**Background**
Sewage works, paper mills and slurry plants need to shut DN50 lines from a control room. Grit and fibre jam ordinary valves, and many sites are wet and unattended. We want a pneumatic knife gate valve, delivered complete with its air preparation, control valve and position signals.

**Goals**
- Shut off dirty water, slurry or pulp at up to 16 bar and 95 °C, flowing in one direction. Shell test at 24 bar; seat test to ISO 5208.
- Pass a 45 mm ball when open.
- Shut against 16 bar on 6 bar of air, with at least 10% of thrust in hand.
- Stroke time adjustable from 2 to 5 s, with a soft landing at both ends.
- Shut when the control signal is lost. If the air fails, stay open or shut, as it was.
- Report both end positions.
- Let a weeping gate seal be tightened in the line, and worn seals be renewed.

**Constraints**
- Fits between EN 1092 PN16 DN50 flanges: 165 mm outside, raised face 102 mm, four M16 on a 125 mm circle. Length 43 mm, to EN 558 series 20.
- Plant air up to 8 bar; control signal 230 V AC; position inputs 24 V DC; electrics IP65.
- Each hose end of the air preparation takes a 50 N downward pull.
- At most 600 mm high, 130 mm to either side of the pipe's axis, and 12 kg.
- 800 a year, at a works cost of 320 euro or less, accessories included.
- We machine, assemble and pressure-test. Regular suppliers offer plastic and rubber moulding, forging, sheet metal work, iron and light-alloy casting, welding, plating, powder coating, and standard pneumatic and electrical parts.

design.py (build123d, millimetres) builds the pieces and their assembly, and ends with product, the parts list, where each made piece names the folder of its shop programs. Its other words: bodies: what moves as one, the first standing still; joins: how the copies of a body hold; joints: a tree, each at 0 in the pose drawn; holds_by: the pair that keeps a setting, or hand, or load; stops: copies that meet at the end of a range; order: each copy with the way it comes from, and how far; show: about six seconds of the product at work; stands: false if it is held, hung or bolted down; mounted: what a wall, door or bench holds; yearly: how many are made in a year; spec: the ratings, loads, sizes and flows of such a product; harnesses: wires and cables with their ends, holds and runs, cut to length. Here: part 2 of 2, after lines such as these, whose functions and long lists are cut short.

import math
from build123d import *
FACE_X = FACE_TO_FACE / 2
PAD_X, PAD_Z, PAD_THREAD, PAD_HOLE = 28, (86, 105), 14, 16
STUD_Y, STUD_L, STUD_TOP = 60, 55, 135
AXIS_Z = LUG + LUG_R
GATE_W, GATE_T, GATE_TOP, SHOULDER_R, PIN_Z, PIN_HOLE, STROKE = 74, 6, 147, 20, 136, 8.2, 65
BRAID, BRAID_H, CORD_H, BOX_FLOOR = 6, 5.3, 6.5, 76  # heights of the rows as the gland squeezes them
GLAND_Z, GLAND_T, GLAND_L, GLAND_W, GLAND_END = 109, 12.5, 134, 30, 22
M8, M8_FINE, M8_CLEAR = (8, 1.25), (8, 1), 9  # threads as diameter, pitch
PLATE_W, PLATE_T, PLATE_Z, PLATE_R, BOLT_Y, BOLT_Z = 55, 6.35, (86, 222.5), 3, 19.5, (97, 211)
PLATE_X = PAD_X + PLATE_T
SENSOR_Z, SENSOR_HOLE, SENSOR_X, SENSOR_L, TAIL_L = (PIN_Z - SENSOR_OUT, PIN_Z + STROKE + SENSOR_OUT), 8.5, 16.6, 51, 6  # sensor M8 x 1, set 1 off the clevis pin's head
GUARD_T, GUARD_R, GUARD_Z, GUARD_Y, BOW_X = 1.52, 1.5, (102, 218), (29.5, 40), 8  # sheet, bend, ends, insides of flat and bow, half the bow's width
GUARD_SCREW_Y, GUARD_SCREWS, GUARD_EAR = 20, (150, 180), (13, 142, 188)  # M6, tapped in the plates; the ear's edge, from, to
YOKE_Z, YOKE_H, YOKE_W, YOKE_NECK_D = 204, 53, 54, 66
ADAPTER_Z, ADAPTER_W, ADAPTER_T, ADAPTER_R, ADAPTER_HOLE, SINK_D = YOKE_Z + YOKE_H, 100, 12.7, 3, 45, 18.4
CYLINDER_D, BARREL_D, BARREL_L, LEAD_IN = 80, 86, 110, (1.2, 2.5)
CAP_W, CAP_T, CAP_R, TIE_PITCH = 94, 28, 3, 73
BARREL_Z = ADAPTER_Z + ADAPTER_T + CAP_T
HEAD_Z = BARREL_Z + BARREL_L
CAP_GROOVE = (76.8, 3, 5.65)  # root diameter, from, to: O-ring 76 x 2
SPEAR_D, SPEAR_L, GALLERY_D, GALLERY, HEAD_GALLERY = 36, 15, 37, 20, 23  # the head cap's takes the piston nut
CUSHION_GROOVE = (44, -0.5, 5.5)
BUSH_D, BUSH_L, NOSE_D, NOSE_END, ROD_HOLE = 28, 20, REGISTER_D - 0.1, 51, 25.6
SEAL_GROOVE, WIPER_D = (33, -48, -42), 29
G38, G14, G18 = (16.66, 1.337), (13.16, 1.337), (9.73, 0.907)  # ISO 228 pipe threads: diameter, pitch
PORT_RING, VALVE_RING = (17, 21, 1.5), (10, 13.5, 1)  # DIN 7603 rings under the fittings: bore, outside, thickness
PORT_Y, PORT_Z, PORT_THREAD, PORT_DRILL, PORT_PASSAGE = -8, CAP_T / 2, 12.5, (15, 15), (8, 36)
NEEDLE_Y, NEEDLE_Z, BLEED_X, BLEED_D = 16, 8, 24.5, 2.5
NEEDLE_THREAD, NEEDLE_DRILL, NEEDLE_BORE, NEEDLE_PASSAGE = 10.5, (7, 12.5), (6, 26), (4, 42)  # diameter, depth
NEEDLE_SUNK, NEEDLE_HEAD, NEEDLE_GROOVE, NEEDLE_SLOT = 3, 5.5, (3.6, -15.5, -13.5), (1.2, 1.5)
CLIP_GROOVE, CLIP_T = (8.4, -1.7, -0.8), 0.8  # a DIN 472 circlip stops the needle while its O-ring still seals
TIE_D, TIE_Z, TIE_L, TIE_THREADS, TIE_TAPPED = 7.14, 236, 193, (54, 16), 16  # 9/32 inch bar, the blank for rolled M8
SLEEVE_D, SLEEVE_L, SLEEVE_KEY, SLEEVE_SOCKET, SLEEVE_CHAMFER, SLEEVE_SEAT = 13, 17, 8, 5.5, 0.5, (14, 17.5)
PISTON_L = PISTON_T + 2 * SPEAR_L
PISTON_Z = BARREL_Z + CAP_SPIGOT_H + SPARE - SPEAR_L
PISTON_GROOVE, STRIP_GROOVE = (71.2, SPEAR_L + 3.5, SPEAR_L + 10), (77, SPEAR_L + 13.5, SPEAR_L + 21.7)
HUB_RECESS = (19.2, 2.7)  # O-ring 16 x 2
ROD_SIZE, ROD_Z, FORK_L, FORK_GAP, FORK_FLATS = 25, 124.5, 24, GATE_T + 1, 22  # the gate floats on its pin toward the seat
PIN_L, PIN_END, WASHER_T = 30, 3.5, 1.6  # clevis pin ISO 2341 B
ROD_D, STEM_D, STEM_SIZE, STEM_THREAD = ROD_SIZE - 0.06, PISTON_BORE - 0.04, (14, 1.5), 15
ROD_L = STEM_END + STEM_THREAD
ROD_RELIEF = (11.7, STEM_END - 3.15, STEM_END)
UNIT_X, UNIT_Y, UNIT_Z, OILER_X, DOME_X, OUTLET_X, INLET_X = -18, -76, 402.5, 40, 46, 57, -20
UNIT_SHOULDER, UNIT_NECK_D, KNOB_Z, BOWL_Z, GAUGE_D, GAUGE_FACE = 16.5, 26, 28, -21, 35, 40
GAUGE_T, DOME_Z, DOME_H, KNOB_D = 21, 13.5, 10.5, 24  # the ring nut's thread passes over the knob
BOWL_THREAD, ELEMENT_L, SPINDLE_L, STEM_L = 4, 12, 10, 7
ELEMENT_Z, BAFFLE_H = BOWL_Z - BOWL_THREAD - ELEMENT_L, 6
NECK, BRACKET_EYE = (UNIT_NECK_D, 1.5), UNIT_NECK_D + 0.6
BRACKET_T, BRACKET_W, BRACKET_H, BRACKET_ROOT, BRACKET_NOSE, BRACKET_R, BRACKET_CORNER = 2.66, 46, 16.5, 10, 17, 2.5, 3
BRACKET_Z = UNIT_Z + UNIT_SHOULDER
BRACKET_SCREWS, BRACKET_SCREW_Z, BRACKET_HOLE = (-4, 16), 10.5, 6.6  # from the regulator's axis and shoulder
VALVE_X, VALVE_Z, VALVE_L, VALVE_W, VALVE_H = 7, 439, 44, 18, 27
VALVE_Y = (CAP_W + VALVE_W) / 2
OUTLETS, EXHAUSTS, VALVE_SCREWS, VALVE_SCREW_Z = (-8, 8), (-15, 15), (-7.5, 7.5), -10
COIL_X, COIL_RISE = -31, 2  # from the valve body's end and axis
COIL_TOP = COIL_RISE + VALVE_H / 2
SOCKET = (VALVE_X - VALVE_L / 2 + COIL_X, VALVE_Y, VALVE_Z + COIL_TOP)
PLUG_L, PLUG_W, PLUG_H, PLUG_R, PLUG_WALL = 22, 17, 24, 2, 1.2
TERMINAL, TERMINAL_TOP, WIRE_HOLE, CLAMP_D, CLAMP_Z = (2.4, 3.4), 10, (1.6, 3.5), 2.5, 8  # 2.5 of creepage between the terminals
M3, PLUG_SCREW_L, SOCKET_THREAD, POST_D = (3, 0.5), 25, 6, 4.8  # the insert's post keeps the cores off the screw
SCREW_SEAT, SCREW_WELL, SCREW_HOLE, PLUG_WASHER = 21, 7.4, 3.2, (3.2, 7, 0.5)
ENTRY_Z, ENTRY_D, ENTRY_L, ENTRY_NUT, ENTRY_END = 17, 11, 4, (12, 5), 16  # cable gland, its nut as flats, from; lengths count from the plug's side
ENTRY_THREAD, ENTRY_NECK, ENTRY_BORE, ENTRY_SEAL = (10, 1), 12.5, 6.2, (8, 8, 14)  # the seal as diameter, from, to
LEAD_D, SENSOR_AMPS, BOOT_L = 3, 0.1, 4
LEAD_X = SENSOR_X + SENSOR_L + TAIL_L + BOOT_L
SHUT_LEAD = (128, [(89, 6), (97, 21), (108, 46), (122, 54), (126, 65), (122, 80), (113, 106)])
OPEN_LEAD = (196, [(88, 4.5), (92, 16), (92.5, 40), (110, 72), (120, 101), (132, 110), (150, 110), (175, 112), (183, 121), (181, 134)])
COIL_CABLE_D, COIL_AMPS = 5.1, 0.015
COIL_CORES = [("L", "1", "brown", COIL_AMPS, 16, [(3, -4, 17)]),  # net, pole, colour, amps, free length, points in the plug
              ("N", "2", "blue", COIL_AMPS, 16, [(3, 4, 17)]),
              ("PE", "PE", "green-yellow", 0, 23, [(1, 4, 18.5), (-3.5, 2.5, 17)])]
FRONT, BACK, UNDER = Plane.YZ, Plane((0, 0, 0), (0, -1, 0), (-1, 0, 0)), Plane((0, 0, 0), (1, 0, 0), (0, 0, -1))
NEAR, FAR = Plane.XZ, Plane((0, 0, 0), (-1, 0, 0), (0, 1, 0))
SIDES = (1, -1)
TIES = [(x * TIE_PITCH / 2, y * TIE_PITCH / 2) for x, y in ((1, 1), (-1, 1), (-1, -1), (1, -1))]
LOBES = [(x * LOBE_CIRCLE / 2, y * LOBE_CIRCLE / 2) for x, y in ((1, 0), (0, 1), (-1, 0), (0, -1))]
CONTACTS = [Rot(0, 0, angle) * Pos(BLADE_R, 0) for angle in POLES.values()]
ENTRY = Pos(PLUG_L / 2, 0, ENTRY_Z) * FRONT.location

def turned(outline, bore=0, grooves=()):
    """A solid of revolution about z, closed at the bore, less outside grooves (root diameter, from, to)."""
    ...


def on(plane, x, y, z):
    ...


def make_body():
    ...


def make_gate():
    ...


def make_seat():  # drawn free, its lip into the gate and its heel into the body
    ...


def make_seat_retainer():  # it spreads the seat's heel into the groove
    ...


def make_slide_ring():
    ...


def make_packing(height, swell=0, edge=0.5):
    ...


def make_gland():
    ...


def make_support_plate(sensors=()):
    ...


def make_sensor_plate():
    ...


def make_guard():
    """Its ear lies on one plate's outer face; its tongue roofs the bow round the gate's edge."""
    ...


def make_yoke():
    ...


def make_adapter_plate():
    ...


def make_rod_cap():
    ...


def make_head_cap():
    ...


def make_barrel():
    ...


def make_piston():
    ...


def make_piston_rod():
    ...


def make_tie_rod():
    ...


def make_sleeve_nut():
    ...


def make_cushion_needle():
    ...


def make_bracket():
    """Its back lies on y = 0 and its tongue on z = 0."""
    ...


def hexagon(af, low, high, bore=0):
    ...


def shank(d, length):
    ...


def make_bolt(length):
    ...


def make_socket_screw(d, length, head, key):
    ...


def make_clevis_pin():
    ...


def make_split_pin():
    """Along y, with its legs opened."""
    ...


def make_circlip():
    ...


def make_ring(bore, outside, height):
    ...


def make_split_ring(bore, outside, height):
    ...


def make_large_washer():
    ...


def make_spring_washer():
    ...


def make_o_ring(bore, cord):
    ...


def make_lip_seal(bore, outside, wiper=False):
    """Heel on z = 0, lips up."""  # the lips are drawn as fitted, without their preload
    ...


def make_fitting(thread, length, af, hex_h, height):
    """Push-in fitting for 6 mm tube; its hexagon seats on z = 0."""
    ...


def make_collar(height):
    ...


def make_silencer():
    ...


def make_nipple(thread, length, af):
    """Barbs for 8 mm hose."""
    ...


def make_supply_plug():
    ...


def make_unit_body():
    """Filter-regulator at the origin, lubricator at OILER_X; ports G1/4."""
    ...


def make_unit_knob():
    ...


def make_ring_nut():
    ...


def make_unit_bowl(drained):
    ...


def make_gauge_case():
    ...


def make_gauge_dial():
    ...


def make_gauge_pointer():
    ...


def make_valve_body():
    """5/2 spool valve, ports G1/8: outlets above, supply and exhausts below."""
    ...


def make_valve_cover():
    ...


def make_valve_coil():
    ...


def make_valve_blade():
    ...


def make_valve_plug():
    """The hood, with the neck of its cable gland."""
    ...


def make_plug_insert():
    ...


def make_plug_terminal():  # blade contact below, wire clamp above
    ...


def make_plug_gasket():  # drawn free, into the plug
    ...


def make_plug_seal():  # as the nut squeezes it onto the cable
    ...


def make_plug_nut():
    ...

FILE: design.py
def make_sensor_tail():
    """End cap and bend relief, moulded onto the lead."""
    end = SENSOR_L + TAIL_L
    return turned([(4, SENSOR_L), (4, SENSOR_L + 3), (2.5, end), (LEAD_D / 2 + 0.3, end + BOOT_L)])


def at(x, y, z, plane=Plane.XY):
    return on(plane, x, y, AXIS_Z + z)


def middle(groove):
    return (groove[1] + groove[2]) / 2


if __name__ == "__main__":
    packing, bolt, nut, washer = make_packing(BRAID_H), make_bolt(20), hexagon(13, 0, 6.8, 8), make_ring(8.4, 16, WASHER_T)
    stud, large_washer, spring_washer = shank(8, STUD_L), make_large_washer(), make_spring_washer()
    tie_rod, sleeve_nut, needle, needle_ring = make_tie_rod(), make_sleeve_nut(), make_cushion_needle(), make_o_ring(3.5, 1.5)
    barrel_ring, cushion_seal = make_o_ring(76, 2), make_lip_seal(SPEAR_D, CUSHION_GROOVE[0])
    sunk_screw = make_socket_screw(8, 25, [(4, -4.96), (8.96, 0)], 5)
    bracket_screw = make_socket_screw(6, 12, [(5.25, 0), (5.25, 0.5), (4.4, 2), (2.4, 3.3)], 4)
    valve_screw = make_socket_screw(3, 25, [(2.75, 0), (2.75, 3)], 2.5)
    sensor, tail, sensor_nut, guard = make_ring(0, 8, SENSOR_L), make_sensor_tail(), hexagon(13, 0, 4, 8), make_guard()
    port_fitting, port_collar = make_fitting(G38, 9, 19, 3.5, 8), make_collar(8)
    valve_fitting, valve_collar, silencer, circlip = make_fitting(G18, 7, 12, 8, 10), make_collar(10), make_silencer(), make_circlip()
    port_ring, valve_ring = make_ring(*PORT_RING), make_ring(*VALVE_RING)
    blade, terminal = make_valve_blade(), make_plug_terminal()
    plug_screw = make_socket_screw(M3[0], PLUG_SCREW_L, [(2.85, 0), (2.85, 0.3), (2.4, 1), (1.3, 1.65)], 2)

    gland_top = GLAND_Z + GLAND_T
    bolts = [at(s * PLATE_X, t * BOLT_Y, z, face) for s, face in ((1, FRONT), (-1, BACK)) for z in BOLT_Z for t in SIDES]
    caps = [at(0, 0, BARREL_Z), at(0, 0, HEAD_Z, UNDER)]
    ports = [at(CAP_W / 2, PORT_Y, z, FRONT) for z in (BARREL_Z - PORT_Z, HEAD_Z + PORT_Z)]
    needles = [at(CAP_W / 2 - NEEDLE_SUNK, NEEDLE_Y, z, FRONT) for z in (BARREL_Z - NEEDLE_Z, HEAD_Z + NEEDLE_Z)]
    unit, valve, socket = at(UNIT_X, UNIT_Y, UNIT_Z), at(VALVE_X, VALVE_Y, VALVE_Z), at(*SOCKET)
    gauge, dome = unit * on(NEAR, 0, -GAUGE_FACE, 0), unit * Pos(DOME_X, 0)
    valve_ports = [valve * Pos(x, 0, VALVE_H / 2) for x in OUTLETS]
    pin = at(FORK_FLATS / 2 + WASHER_T, 0, PIN_Z, FRONT)

    assembly = Compound(children=[
        at(0, 0, 0, FRONT) * make_body(),  # Body-1
        at(0, 0, 0, FRONT) * make_slide_ring(),  # Slide ring-1
        at(0, 0, 0, FRONT) * make_seat(),  # Seat-1
        at(0, 0, 0, FRONT) * make_seat_retainer(),  # Seat retainer-1
        at(-GATE_T / 2, 0, 0, FRONT) * make_gate(),  # Gate-1
        *[at(0, 0, BOX_FLOOR + z) * packing for z in (0, BRAID_H + CORD_H)],  # Packing
        at(0, 0, BOX_FLOOR + BRAID_H) * make_packing(CORD_H, 0.5, 2),  # Packing seal-1
        at(0, 0, GLAND_Z) * make_gland(),  # Gland-1
        *[at(0, s * STUD_Y, STUD_TOP) * stud for s in SIDES],  # Gland stud, thread lock
        *[at(0, s * STUD_Y, gland_top) * large_washer for s in SIDES],  # Gland washer
        *[at(0, s * STUD_Y, gland_top + 2) * spring_washer for s in SIDES],  # Spring washer
        *[at(0, s * STUD_Y, gland_top + 4) * nut for s in SIDES],  # Gland nut
        at(PAD_X, 0, PLATE_Z[0], FRONT) * make_sensor_plate(),  # Sensor plate-1
        at(-PAD_X, 0, PLATE_Z[0], BACK) * make_support_plate(),  # Support plate-1
        *[place * washer for place in bolts],  # Plate washer
        *[place * Pos(0, 0, WASHER_T) * bolt for place in bolts],  # Plate bolt, thread lock
        at(0, 0, YOKE_Z) * make_yoke(),  # Yoke-1
        at(0, 0, ADAPTER_Z) * make_adapter_plate(),  # Adapter plate-1
        *[at(x, y, ADAPTER_Z + ADAPTER_T - SINK_D / 2 + 8.96) * sunk_screw for x, y in LOBES],  # Adapter screw
        caps[0] * make_rod_cap(),  # Rod cap-1
        at(0, 0, BARREL_Z - GALLERY - BUSH_L) * make_split_ring(ROD_SIZE, BUSH_D, BUSH_L),  # Rod bush-1
        at(0, 0, BARREL_Z + SEAL_GROOVE[1]) * make_lip_seal(ROD_D, SEAL_GROOVE[0], wiper=True),  # Rod seal-1
        at(0, 0, BARREL_Z) * make_barrel(),  # Barrel-1
        at(0, 0, HEAD_Z) * make_head_cap(),  # Head cap-1
        *[place * Pos(0, 0, middle(CAP_GROOVE)) * barrel_ring for place in caps],  # Barrel O-ring
        *[place * Pos(0, 0, CUSHION_GROOVE[1]) * cushion_seal for place in caps],  # Cushion seal
        *[place * needle for place in needles],  # Cushion needle
        *[place * Pos(0, 0, middle(NEEDLE_GROOVE)) * needle_ring for place in needles],  # Needle O-ring
        *[place * Pos(0, 0, NEEDLE_SUNK + CLIP_GROOVE[2] - CLIP_T) * circlip for place in needles],  # Needle circlip
        *[at(x, y, TIE_Z) * tie_rod for x, y in TIES],  # Tie rod
        *[at(x, y, HEAD_Z + CAP_T - SLEEVE_SEAT[1]) * sleeve_nut for x, y in TIES],  # Sleeve nut
        *[at(x, y, ADAPTER_Z, UNDER) * nut for x, y in TIES],  # Mounting nut, thread lock
        at(0, 0, ROD_Z) * make_piston_rod(),  # Piston rod-1
        at(0, 0, PISTON_Z) * make_piston(),  # Piston-1
        at(0, 0, PISTON_Z + HUB_RECESS[1] / 2) * make_o_ring(16, 2),  # Rod O-ring-1
        at(0, 0, PISTON_Z + middle(PISTON_GROOVE)) * make_o_ring(71, 5),  # Piston O-ring-1
        at(0, 0, PISTON_Z + STRIP_GROOVE[1]) * make_split_ring(STRIP_GROOVE[0], CYLINDER_D - 0.06, 8),  # Wear ring-1
        at(0, 0, PISTON_Z + PISTON_L) * hexagon(21, 0, 12.8, STEM_SIZE[0]),  # Piston nut, thread lock-1
        pin * make_clevis_pin(),  # Clevis pin-1
        *[at(s * FORK_FLATS / 2, 0, PIN_Z, face) * washer for s, face in ((1, FRONT), (-1, BACK))],  # Pin washer
        pin * Pos(0, 0, PIN_END - PIN_L) * make_split_pin(),  # Split pin-1
        *[at(SENSOR_X, 0, z, FRONT) * sensor for z in SENSOR_Z],  # Sensor
        *[at(SENSOR_X, 0, z, FRONT) * tail for z in SENSOR_Z],  # Sensor tail
        *[at(PLATE_X, 0, z, FRONT) * washer for z in SENSOR_Z],  # Sensor washer
        *[at(x, 0, z, FRONT) * sensor_nut for x in (PAD_X - 4, PLATE_X + WASHER_T) for z in SENSOR_Z],  # Sensor nut
        *[at(0, 0, 0) * Rot(0, 0, turn) * guard for turn in (0, 180)],  # Guard
        *[at(s * (PLATE_X + GUARD_T), s * GUARD_SCREW_Y, z, face) * bracket_screw for s, face in ((1, FRONT), (-1, BACK)) for z in GUARD_SCREWS],  # Guard screw
        *[place * port_ring for place in ports],  # Port sealing ring
        *[place * Pos(0, 0, PORT_RING[2]) * port_fitting for place in ports],  # Port fitting
        *[place * Pos(0, 0, PORT_RING[2]) * port_collar for place in ports],  # Port collar
        at(UNIT_X, -CAP_W / 2, BRACKET_Z) * make_bracket(),  # Bracket-1
        *[at(UNIT_X + x, -CAP_W / 2 - BRACKET_T, BRACKET_Z + BRACKET_SCREW_Z, NEAR) * bracket_screw for x in BRACKET_SCREWS],  # Bracket screw
        unit * make_unit_body(),  # Air unit body-1
        unit * make_unit_knob(),  # Air unit knob-1
        unit * Pos(0, 0, BOWL_Z) * make_unit_bowl(drained=True),  # Air unit bowl-1
        unit * Pos(OILER_X, 0, BOWL_Z) * make_unit_bowl(drained=False),  # Air unit oil bowl-1
        unit * Pos(0, 0, ELEMENT_Z) * make_ring(8, 13, ELEMENT_L),  # Air unit element-1
        unit * Pos(0, 0, ELEMENT_Z) * turned([(6.5, 0), (9.5, 2 - BAFFLE_H), (9.5, -BAFFLE_H)], 8),  # Air unit baffle-1
        unit * Pos(0, 0, BOWL_Z - 60) * turned([(1, 0), (1, 6), (1.5, 6), (1.5, 17), (6, 17), (6, 18.5), (2, 20)]),  # Air unit drain-1
        dome * Pos(0, 0, DOME_Z) * turned([(G18[0] / 2, -STEM_L), (G18[0] / 2, 0), (7, 0), (7, DOME_H)], 4),  # Air unit dome-1
        dome * turned([(2, 18), (2, 24), (4.5, 24), (4.5, 30), (2, 30), (2, 35)]),  # Air unit oil needle-1
        dome * turned([(2, 35), (2, 30), (5.5, 30), (5.5, 38.2), (4.7, 39)]),  # Air unit oil knob-1
        gauge * make_gauge_case(),  # Gauge case-1
        gauge * make_gauge_dial(),  # Gauge dial-1
        gauge * make_gauge_pointer(),  # Gauge pointer-1
        unit * Pos(0, 0, UNIT_SHOULDER + BRACKET_T) * make_ring_nut(),  # Ring nut-1
        unit * on(FRONT, OUTLET_X, 0, 0) * make_nipple(G14, 8, 14),  # Hose nipple-1
        unit * on(BACK, INLET_X, 0, 0) * make_supply_plug(),  # Supply plug-1
        valve * make_valve_body(),  # Solenoid valve body-1
        valve * Pos(VALVE_L / 2, 0) * make_valve_cover(),  # Solenoid valve cover-1
        valve * Pos(-VALVE_L / 2, 0) * make_valve_coil(),  # Solenoid valve coil-1
        *[socket * place * blade for place in CONTACTS],  # Solenoid valve blade
        socket * make_valve_plug(),  # Solenoid valve plug-1
        socket * make_plug_insert(),  # Plug insert-1
        *[socket * place * terminal for place in CONTACTS],  # Plug terminal
        socket * make_plug_gasket(),  # Plug gasket-1
        socket * ENTRY * make_plug_seal(),  # Cable gland seal-1
        socket * ENTRY * make_plug_nut(),  # Cable gland nut-1
        socket * Pos(0, 0, SCREW_SEAT) * make_ring(*PLUG_WASHER),  # Plug washer-1
        socket * Pos(0, 0, SCREW_SEAT + PLUG_WASHER[2]) * plug_screw,  # Plug screw-1
        *[valve * on(FAR, x, VALVE_W / 2, VALVE_SCREW_Z) * valve_screw for x in VALVE_SCREWS],  # Valve screw
        *[place * valve_ring for place in valve_ports],  # Valve sealing ring
        *[place * Pos(0, 0, VALVE_RING[2]) * valve_fitting for place in valve_ports],  # Valve fitting
        *[place * Pos(0, 0, VALVE_RING[2]) * valve_collar for place in valve_ports],  # Valve collar
        valve * on(UNDER, 0, 0, -VALVE_H / 2) * make_nipple(G18, 7, 12),  # Valve nipple-1
        *[valve * on(UNDER, x, 0, -VALVE_H / 2) * silencer for x in EXHAUSTS],  # Silencer
    ])


def made(folder, material, finish, *threads):
    return {"folder": folder, "material": material, "finish": finish, **({"threads": list(threads)} if threads else {})}


def bought(name, material, finish, *threads, **more):
    return {"bought": name, "material": material, "finish": finish, **({"threads": list(threads)} if threads else {}), **more}


def thread(male, size, start, end):
    return {"male": male, "d": size[0], "pitch": size[1], "from": start, "to": end}


def along_z(male, size, low, high, x=0, y=0):
    return thread(male, size, [x, y, low], [x, y, high])


def names(piece, *numbers):
    return [f"{piece}-{n}" for n in numbers]


def put(copies, way, travel):
    return {"put": [copies] if isinstance(copies, str) else copies, "from": way, "travel": travel}


def sensor_lead(n, net, length, points):
    """Brown takes +24 V from the plant's cabinet, and blue returns it to an input there."""
    z = AXIS_Z + SENSOR_Z[n - 1]
    *way, end = [[x, 0, z - drop] for x, drop in points]
    return {"name": f"{net.title()} sensor lead", "after": f"{PLATE_BOLT}-4",
            "ends": {"sensor": {"on": f"Sensor tail-{n}", "by": "lead", "at": [LEAD_X, 0, z], "out": X},
                     "plant": {"by": "open", "at": end, "out": [a - b for a, b in zip(way[-1], end)]}},
            "runs": [{"via": ["sensor", length, *way, "plant"], "dressed": True}],
            "cables": [{"kind": "2x0.14 grey PVC sensor cable", "d": LEAD_D, "from": "sensor", "to": "plant",
                        "cores": [["+24V", "1", "1", "brown", SENSOR_AMPS], [net, "2", "2", "blue", SENSOR_AMPS]]}]}


def in_plug(x, y=0, z=ENTRY_Z):
    return list((at(*SOCKET) * Pos(x, y, z)).position)


def coil_cable():
    """The gland grips the jacket; the earth core goes round the insert's post and is the longest."""
    side, grip = PLUG_L / 2, middle(ENTRY_SEAL)
    ends = {"plant": {"by": "open", "at": in_plug(side + ENTRY_END), "out": NX}, "jacket": {"by": "strip", "at": in_plug(side), "along": NX}}
    runs, cores, wires = [["plant", ENTRY_END - grip, "gland", grip, "jacket"]], [], []
    for n, (net, pole, colour, amps, length, points) in enumerate(COIL_CORES):
        end, (x, y, _) = f"terminal {pole}", CONTACTS[n].position
        ends[end] = {"on": f"Plug terminal-{n + 1}", "by": "screw", "at": in_plug(x, y, TERMINAL_TOP), "out": Z}
        runs.append(["jacket", length, *[in_plug(*point) for point in points], end])
        cores.append([net, pole, pole, colour, amps])
        wires.append([net, f"jacket.{pole}", f"{end}.{pole}", f"0.5 mm2 {colour}", amps])
    return {"name": "Coil cable", "after": "Solenoid valve plug-1", "ends": ends, "runs": runs, "wires": wires,
            "holds": {"gland": {"by": "Cable gland seal-1", "at": in_plug(side + grip), "along": NX}},
            "cables": [{"kind": "3x0.5 grey PVC control cable 500 V", "d": COIL_CABLE_D, "from": "plant", "to": "jacket", "cores": cores}]}


BLUE, STAINLESS, BLACK, RUBBER = "#1f38a0 paint", "stainless steel", "black plastic", "black rubber"
UNIT = "air service unit G1/4, filter-regulator with gauge, lubricator, 10 bar"
VALVE = "pneumatic solenoid valve 5/2, G1/8, 230 V AC, 3.5 VA"
PLUG = "cable socket DIN 43650 industrial form C, 9.4 mm, 2 + PE, 250 V 6 A, screw terminals to 0.75 mm2, gland for 4 to 6 mm, IP65"
SENSOR = "inductive sensor M8, flush, range 2 mm, two-wire NO, 24 V DC, 100 mA, with 2 m cable"
PORT_FITTING, VALVE_FITTING = (f"short brass push-in connector {size} for 6 mm tube, 10 bar" for size in ("G3/8", "G1/8"))
GLAND_STUD, PLATE_BOLT, MOUNTING_NUT, PISTON_NUT = (f"{name}, thread lock" for name in ("Gland stud", "Plate bolt", "Mounting nut", "Piston nut"))
X, Y, Z, NX, NY, NZ = [1, 0, 0], [0, 1, 0], [0, 0, 1], [-1, 0, 0], [0, -1, 0], [0, 0, -1]


def cap_threads(way):
    return [thread(False, size, [CAP_W / 2, y, way * z], [CAP_W / 2 - depth, y, way * z])
            for size, y, z, depth in ((G38, PORT_Y, PORT_Z, PORT_THREAD), (M8_FINE, NEEDLE_Y, NEEDLE_Z, NEEDLE_THREAD))]


product = {
    "name": "Pneumatic knife gate valve DN50 PN16",
    "yearly": 800,
    "pieces": {
        "Body": made("body", "ductile iron", BLUE),
        "Gate": made("gate", "stainless steel 304", STAINLESS),
        "Seat": made("seat", "rubber EPDM", RUBBER),
        "Seat retainer": made("seat_retainer", "stainless steel 304", STAINLESS),
        "Gland": made("gland", "ductile iron", BLUE),
        "Support plate": made("support_plate", "mild steel S235", BLUE),
        "Sensor plate": made("sensor_plate", "mild steel S235", BLUE),
        "Yoke": made("yoke", "ductile iron", BLUE),
        "Adapter plate": made("adapter_plate", "mild steel S235", BLUE),
        "Guard": made("guard", "mild steel S235", BLUE),
        "Rod cap": made("rod_cap", "aluminium 6061-T6", "aluminium", *cap_threads(-1), *[along_z(False, M8, -CAP_T, TIE_TAPPED - CAP_T, x, y) for x, y in TIES]),
        "Head cap": made("head_cap", "aluminium 6061-T6", "aluminium", *cap_threads(1)),
        "Barrel": made("barrel", "aluminium 6063-T6", "aluminium"),
        "Piston": made("piston", "aluminium 6061-T6", "aluminium"),
        "Piston rod": made("piston_rod", "steel C45", "chrome", along_z(True, STEM_SIZE, ROD_RELIEF[2], ROD_L)),
        "Tie rod": made("tie_rod", "steel C45", "zinc steel", along_z(True, M8, 0, TIE_THREADS[0]), along_z(True, M8, TIE_L - TIE_THREADS[1], TIE_L)),
        "Sleeve nut": made("sleeve_nut", "free-cutting steel 11SMnPb30", "zinc steel", along_z(False, M8, 0, SLEEVE_L - SLEEVE_SOCKET)),
        "Cushion needle": made("cushion_needle", "stainless steel 303", "blackened steel", along_z(True, M8_FINE, -NEEDLE_HEAD, 0)),
        "Bracket": made("bracket", "mild steel S235", "zinc steel"),
        "Slide ring": made("slide_ring", "PTFE", BLACK),  # the carbon-filled grade, which bears the wedges' steady load
        "Packing": bought("braided PTFE gland packing 6 x 6", "PTFE", "white plastic"),
        "Packing seal": bought("EPDM sealing cord 7", "rubber EPDM", RUBBER),
        GLAND_STUD: {"bought": f"ROD M8x{STUD_L}", "finish": STAINLESS},
        "Gland washer": bought("large or penny washer ISO7093 M8, 24 x 2, zinc steel", "mild steel", "zinc steel"),
        "Spring washer": bought("spring lock washer M8, DIN 127 B, 8.1 x 14.8 x 2", "zinc steel", "zinc steel"),
        "Gland nut": {"bought": "ISO4032 M8", "finish": STAINLESS},
        "Plate washer": {"bought": "ISO7089 M8", "finish": STAINLESS},
        PLATE_BOLT: {"bought": "ISO4017 M8x20", "finish": STAINLESS},
        "Adapter screw": {"bought": "ISO10642 M8x25", "finish": "blackened steel"},
        MOUNTING_NUT: {"bought": "ISO4032 M8", "finish": STAINLESS},
        "Clevis pin": bought("clevis pin ISO2341 B 8 x 30, 2 mm cross hole, zinc-plated", "free-cutting steel", "zinc steel"),
        "Pin washer": {"bought": "ISO7089 M8", "finish": STAINLESS},
        "Split pin": bought("opened split pin ISO1234 2 x 16, in 8 mm pin, zinc-plated steel", "mild steel", "zinc steel", flexible=True),
        "Needle circlip": bought("bore circlip DIN 472 8 x 0.8, groove 8.4 x 0.9", "spring steel", "blackened spring steel", flexible=True),
        PISTON_NUT: {"bought": "ISO4032 M14x1.5", "finish": STAINLESS},  # 35 N m: 12.5 kN, three times the thrust, and 100 N/mm2 on the piston
        "Rod bush": bought("wrapped composite bush 25 x 28 x 20", "mild steel strip with sintered bronze and PTFE lining", "tin-plated steel"),
        "Rod seal": bought("pneumatic rod seal and wiper 25 x 33 x 5, polyurethane u-cup", "rubber PU", "blue"),
        "Cushion seal": bought("pneumatic cushion seal 36 x 44 x 5, polyurethane u-cup", "rubber PU", "blue"),
        "Wear ring": bought("piston guide strip 8 x 1.5", "acetal (POM)", "white plastic", flexible=True),
        "Barrel O-ring": {"bought": "ORING 76x2", "material": "rubber NBR"},
        "Piston O-ring": {"bought": "ORING 71x5", "material": "rubber NBR"},
        "Rod O-ring": {"bought": "ORING 16x2", "material": "rubber NBR"},
        "Needle O-ring": {"bought": "ORING 3.5x1.5", "material": "rubber NBR"},
        "Sensor": bought(SENSOR, "brass, nickel plated", "nickel", along_z(True, M8_FINE, 0, 40), grams=15),
        "Sensor tail": bought(SENSOR, "PA6", BLACK),
        "Sensor washer": {"bought": "ISO7089 M8", "finish": STAINLESS},
        "Sensor nut": {"bought": "ISO4035 M8x1", "finish": "nickel"},
        "Port sealing ring": bought("flat sealing ring DIN 7603 17 x 21 x 1.5, aluminium", "aluminium", "aluminium"),
        "Valve sealing ring": bought("flat sealing ring DIN 7603 10 x 13.5 x 1, aluminium", "aluminium", "aluminium"),
        "Port fitting": bought(PORT_FITTING, "brass", "brass", along_z(True, G38, -9, 0)),
        "Port collar": bought(PORT_FITTING, "pom", "#2848d0 plastic"),
        "Valve fitting": bought(VALVE_FITTING, "brass", "brass", along_z(True, G18, -7, 0)),
        "Valve collar": bought(VALVE_FITTING, "pom", "#2848d0 plastic"),
        "Silencer": bought("sintered bronze exhaust silencer G1/8 with throttle screw", "brass", "brass", along_z(True, G18, -6, 0)),
        # Taped taper threads are drawn parallel
        "Hose nipple": bought("hose barb fitting R1/4, hose 8 mm", "brass, nickel plated", "chrome", along_z(True, G14, -8, 0)),
        "Valve nipple": bought("hose barb fitting R1/8, hose 8 mm", "brass, nickel plated", "chrome", along_z(True, G18, -7, 0)),
        "Supply plug": bought("quick coupler plug R1/4", "brass, nickel plated", "chrome", along_z(True, G14, -8, 0)),
        "Bracket screw": {"bought": "ISO7380 M6x12", "finish": "blackened steel"},
        "Guard screw": {"bought": "ISO7380 M6x12", "finish": "blackened steel"},
        "Valve screw": {"bought": "ISO4762 M3x25", "finish": STAINLESS},
        "Ring nut": bought("regulator panel nut M26x1.5", "acetal (POM)", "#c8242c plastic", along_z(False, NECK, 0, 7.5)),
        "Air unit body": bought(UNIT, "aluminium", "black paint", along_z(True, NECK, UNIT_SHOULDER, KNOB_Z), along_z(True, M8_FINE, KNOB_Z, KNOB_Z + SPINDLE_L),
                                *[along_z(True, NECK, BOWL_Z - BOWL_THREAD, BOWL_Z, x) for x in (0, OILER_X)], along_z(False, G18, DOME_Z - STEM_L - 1, DOME_Z, DOME_X),
                                thread(False, G18, [0, GAUGE_T - GAUGE_FACE, 0], [0, GAUGE_T - GAUGE_FACE + STEM_L + 1, 0]),
                                thread(False, G14, [OUTLET_X, 0, 0], [OUTLET_X - 10, 0, 0]), thread(False, G14, [INLET_X, 0, 0], [INLET_X + 10, 0, 0]), grams=190),
        "Air unit knob": bought(UNIT, "acetal (POM)", BLACK, along_z(False, M8_FINE, KNOB_Z, KNOB_Z + SPINDLE_L + 3)),
        **{name: bought(UNIT, "PC", "clear", along_z(False, NECK, -BOWL_THREAD - 3, 0)) for name in ("Air unit bowl", "Air unit oil bowl")},
        "Air unit element": bought(UNIT, "brass", "brass"),
        "Air unit baffle": bought(UNIT, "acetal (POM)", "white plastic"),
        "Air unit drain": bought(UNIT, "brass", "nickel"),
        "Air unit dome": bought(UNIT, "PC", "clear", along_z(False, (4, 0.7), 0, DOME_H), along_z(True, G18, -STEM_L, 0)),
        "Air unit oil needle": bought(UNIT, "brass", "brass", along_z(True, (4, 0.7), 18, 24)),
        "Air unit oil knob": bought(UNIT, "acetal (POM)", BLACK),
        "Gauge case": bought(UNIT, "mild steel S235", "black paint", along_z(True, G18, -GAUGE_T - STEM_L, -GAUGE_T), grams=45),
        "Gauge dial": bought(UNIT, "aluminium", "white paint"),
        "Gauge pointer": bought(UNIT, "aluminium", "grey paint"),
        "Solenoid valve body": bought(VALVE, "aluminium", "#e6dca8 paint", *[along_z(False, G18, VALVE_H / 2 - 8, VALVE_H / 2, x) for x in OUTLETS],
                                      *[along_z(False, G18, -VALVE_H / 2, 8 - VALVE_H / 2, x) for x in (0, *EXHAUSTS)], grams=50),
        "Solenoid valve cover": bought(VALVE, "PA6", BLACK),
        "Solenoid valve coil": bought(VALVE, "pa6 over copper", BLACK, along_z(False, M3, COIL_TOP - SOCKET_THREAD, COIL_TOP, COIL_X), grams=55),
        "Solenoid valve blade": bought(VALVE, "brass", "tin"),
        "Solenoid valve plug": bought(PLUG, "PC", "clear", thread(True, ENTRY_THREAD, *[[PLUG_L / 2 + x, 0, ENTRY_Z] for x in (ENTRY_L, ENTRY_NECK)])),
        "Plug insert": bought(PLUG, "PA6-GF30 V0", "white plastic"),
        "Plug terminal": bought(PLUG, "brass", "tin"),
        "Plug gasket": bought("flat gasket for form C, 9.4 mm, NBR 1.5", "rubber NBR", RUBBER),
        "Cable gland seal": bought(PLUG, "rubber NBR", "grey rubber"),
        "Cable gland nut": bought(PLUG, "PA6", "#e4e4dc plastic", along_z(False, ENTRY_THREAD, ENTRY_NUT[1], ENTRY_SEAL[2])),
        "Plug washer": {"bought": "NYLON M3"},  # seals the screw's head
        "Plug screw": {"bought": f"ISO7380 M3x{PLUG_SCREW_L}", "finish": STAINLESS},
    },
    "bodies": {"frame": ["Body-1"],
               "slide": ["Gate-1", "Clevis pin-1", *names("Pin washer", 1, 2), "Split pin-1", "Piston rod-1", "Piston-1", f"{PISTON_NUT}-1", "Rod O-ring-1", "Piston O-ring-1", "Wear ring-1"]},
    "joins": [
        ["Seat retainer-1", "Body-1", "press"],
        ["Seat-1", "Body-1", "snap"],  # folded in through the bore, its heel springs into the groove
        ["Rod bush-1", "Rod cap-1", "press"],  # sold oversize, drawn at its seat's size
        ["Cushion seal-2", "Head cap-1", "snap"],
        ["Air unit element-1", "Air unit body-1", "press"], ["Air unit drain-1", "Air unit bowl-1", "press"], ["Air unit oil knob-1", "Air unit oil needle-1", "press"],
        ["Air unit baffle-1", "Air unit body-1", "press"], ["Gauge pointer-1", "Gauge dial-1", "press"], ["Gauge dial-1", "Gauge case-1", "press"]],
    # Cushion needles, exhaust throttles, gland nuts and the air unit's knobs are set at start-up and have no joints
    "joints": [{"name": "stroke", "type": "slide", "on": "frame", "moves": "slide", "at": [0, 0, AXIS_Z + BARREL_Z], "axis": Z, "range": [0, STROKE],
                "holds_by": ["Packing seal-1", "Gate-1"]}],  # air holds both ends; all three rows of packing hold the gate without it
    "stops": [{"joint": "stroke", "at": 0, "between": ["Gate-1", "Body-1"]}, {"joint": "stroke", "at": STROKE, "between": ["Piston-1", "Head cap-1"]}],
    "harnesses": [sensor_lead(1, "SHUT", *SHUT_LEAD), sensor_lead(2, "OPEN", *OPEN_LEAD), coil_cable()],
    "order": [
        put("Body-1", Z, 10),
        {"put": ["Slide ring-1"], "path": [[3, 0, 0], [2, 0, 10], [0, 0, 140]]},  # down the gate slot and the wedges, into its seat
        put("Seat-1", X, 35), put("Seat retainer-1", X, 45),
        put("Gate-1", Z, 150),
        put("Packing-1", Z, 80), put("Packing seal-1", Z, 80), put("Packing-2", Z, 80),
        put(names(GLAND_STUD, 1, 2), Z, 30),
        put("Gland-1", Z, 60),
        *[put(names(piece, 1, 2), Z, 20) for piece in ("Gland washer", "Spring washer", "Gland nut")],
        {"group": "piston", "steps": [put("Piston-1", Z, 10), put("Piston O-ring-1", NZ, 30), put("Wear ring-1", Z, 30), put("Rod O-ring-1", NZ, 10)]},
        {"group": "head", "steps": [put("Head cap-1", Z, 10), put(["Barrel O-ring-2", "Cushion seal-2"], NZ, 15)]},
        {"group": "needle 1", "steps": [put("Cushion needle-1", X, 10), put("Needle O-ring-1", NX, 15)]},
        {"group": "needle 2", "steps": [put("Cushion needle-2", X, 10), put("Needle O-ring-2", NX, 15)]},
        {"group": "yoke", "steps": [put("Yoke-1", Z, 10), put("Adapter plate-1", Z, 10), put(names("Adapter screw", 1, 2, 3, 4), Z, 30)]},
        {"group": "cylinder", "steps": [
            put("Rod cap-1", Z, 10), put("Rod bush-1", Z, 55), put("Rod seal-1", NZ, 15), put(["Barrel O-ring-1", "Cushion seal-1"], Z, 15),
            put("Piston rod-1", NZ, 120), put("@piston", Z, 70), put(f"{PISTON_NUT}-1", Z, 15), put("Barrel-1", Z, 70),
            put(names("Tie rod", 1, 2, 3, 4), Z, 70), put("@yoke", NZ, 150), put(names(MOUNTING_NUT, 1, 2, 3, 4), NZ, 25),  # these nuts lock the tie rods
            put("@head", Z, 35), put(names("Sleeve nut", 1, 2, 3, 4), Z, 20),
            put("@needle 1", X, 30), put("@needle 2", X, 30), put(names("Needle circlip", 1, 2), X, 5)]},
        put("Support plate-1", NX, 20), put(names("Plate washer", 5, 6), NX, 10), put(names(PLATE_BOLT, 5, 6), NX, 25),
        put("@cylinder", Z, 30), put(names("Plate washer", 7, 8), NX, 10), put(names(PLATE_BOLT, 7, 8), NX, 25),
        {"group": "pin", "steps": [put("Clevis pin-1", X, 10), put("Pin washer-1", NX, 35)]},
        put("@pin", X, 35), put("Pin washer-2", NX, 6), put("Split pin-1", Z, 15),
        *[{"group": f"sensor {n}", "steps": [put([f"Sensor-{n}", f"Sensor tail-{n}"], X, 10), put(f"Sensor nut-{n + 2}", NX, 30), put(f"Sensor washer-{n}", NX, 25)]} for n in (1, 2)],
        {"group": "sensors", "steps": [put("Sensor plate-1", X, 10), put("@sensor 1", X, 25), put("@sensor 2", X, 25), put(names("Sensor nut", 1, 2), NX, 15)]},
        put("@sensors", X, 25), put(names("Plate washer", 1, 2, 3, 4), X, 10), put(names(PLATE_BOLT, 1, 2, 3, 4), X, 25),
        put(names("Port sealing ring", 1, 2), X, 5), *[put([f"Port fitting-{n}", f"Port collar-{n}"], X, 15) for n in (1, 2)],
        {"group": "solenoid valve", "steps": [
            put([f"Solenoid valve {part}-1" for part in ("body", "cover", "coil")] + names("Solenoid valve blade", 1, 2, 3), Y, 10),
            put("Valve nipple-1", NZ, 15), put(names("Silencer", 1, 2), NZ, 15),
            put(names("Valve sealing ring", 1, 2), Z, 5), *[put([f"Valve fitting-{n}", f"Valve collar-{n}"], Z, 15) for n in (1, 2)]]},
        put("@solenoid valve", Y, 20), put(names("Valve screw", 1, 2), Y, 30),
        put("Bracket-1", NY, 20), put(names("Bracket screw", 1, 2), NY, 15),
        put([*[f"Air unit {part}-1" for part in ("body", "knob", "bowl", "element", "baffle", "drain", "dome", "oil bowl", "oil needle", "oil knob")],
             "Gauge case-1", "Gauge dial-1", "Gauge pointer-1"], NZ, 45),
        put("Ring nut-1", Z, 40), put("Hose nipple-1", X, 15), put("Supply plug-1", NX, 15),
        {"group": "coil plug", "steps": [  # wired off the coil: the cable passes the hood, is screwed to the insert, and draws back as the hood closes
            put(["Plug insert-1", *names("Plug terminal", 1, 2, 3)], Z, 10), put("Solenoid valve plug-1", Z, 25), put("Cable gland seal-1", X, 10), put("Cable gland nut-1", X, 15)]},
        put("Plug gasket-1", Z, 10), put("@coil plug", Z, 35), put("Plug washer-1", Z, 10), put("Plug screw-1", Z, 30),
        *[{"put": [f"Guard-{n}"], "path": [[0, way, 36]]} for n, way in ((1, 40), (2, -40))],  # slanting down over the gland nuts, once the sensors are set
        put(names("Guard screw", 1, 2), X, 15), put(names("Guard screw", 3, 4), NX, 15),
    ],
    "show": [{"move": {"stroke": STROKE}, "seconds": 2}, {"move": {"stroke": STROKE}, "seconds": 1}, {"move": {"stroke": 0}, "seconds": 2}, {"move": {"stroke": 0}, "seconds": 1}],
    "stands": False,
    "mounted": ["Body-1"],
    "spec": {
        "mates": [["Body-1", "wafer valve 50"], ["Body-1", "PCD 125"], ["Rod cap-1", "G3/8 port"], ["Head cap-1", "G3/8 port"]],
        # Shutting against 16 bar takes 2150 N: slide ring 500, lip 300, packing 650, and the line's push on the gate's end 700
        "work": [{"drive": "stroke", "by": "fluid", "out": "stroke", "travel": STROKE, "newtons": 2700, "rated": 3000}],  # thrust on 6 bar of air, after and before the seals' drag
        "loads": [{"in": "Body-1", "bar": 16}, {"in": "Barrel-1", "bar": 8}, {"joint": "stroke", "newtons": 4000}],  # thrust on 8 bar of air
        "flows": [{"of": "water", "bar": 16, "in": [FACE_X - 3, 0, AXIS_Z], "out": [3 - FACE_X, 0, AXIS_Z], "open": {"stroke": STROKE}, "shut": {"stroke": 0}, "bore": 50},
                  {"of": "air", "bar": 8, "in": [CAP_W / 2, PORT_Y, AXIS_Z + HEAD_Z + PORT_Z], "out": [25, 0, AXIS_Z + HEAD_Z - 20], "bore": 4},
                  {"of": "air", "bar": 8, "in": [CAP_W / 2, PORT_Y, AXIS_Z + BARREL_Z - PORT_Z], "out": [25, 0, AXIS_Z + BARREL_Z + 20], "open": {"stroke": STROKE}, "bore": 4}],
        "volts": 230, "watts": 3.5, "ip": 65, "grams": 10400,
    },
}
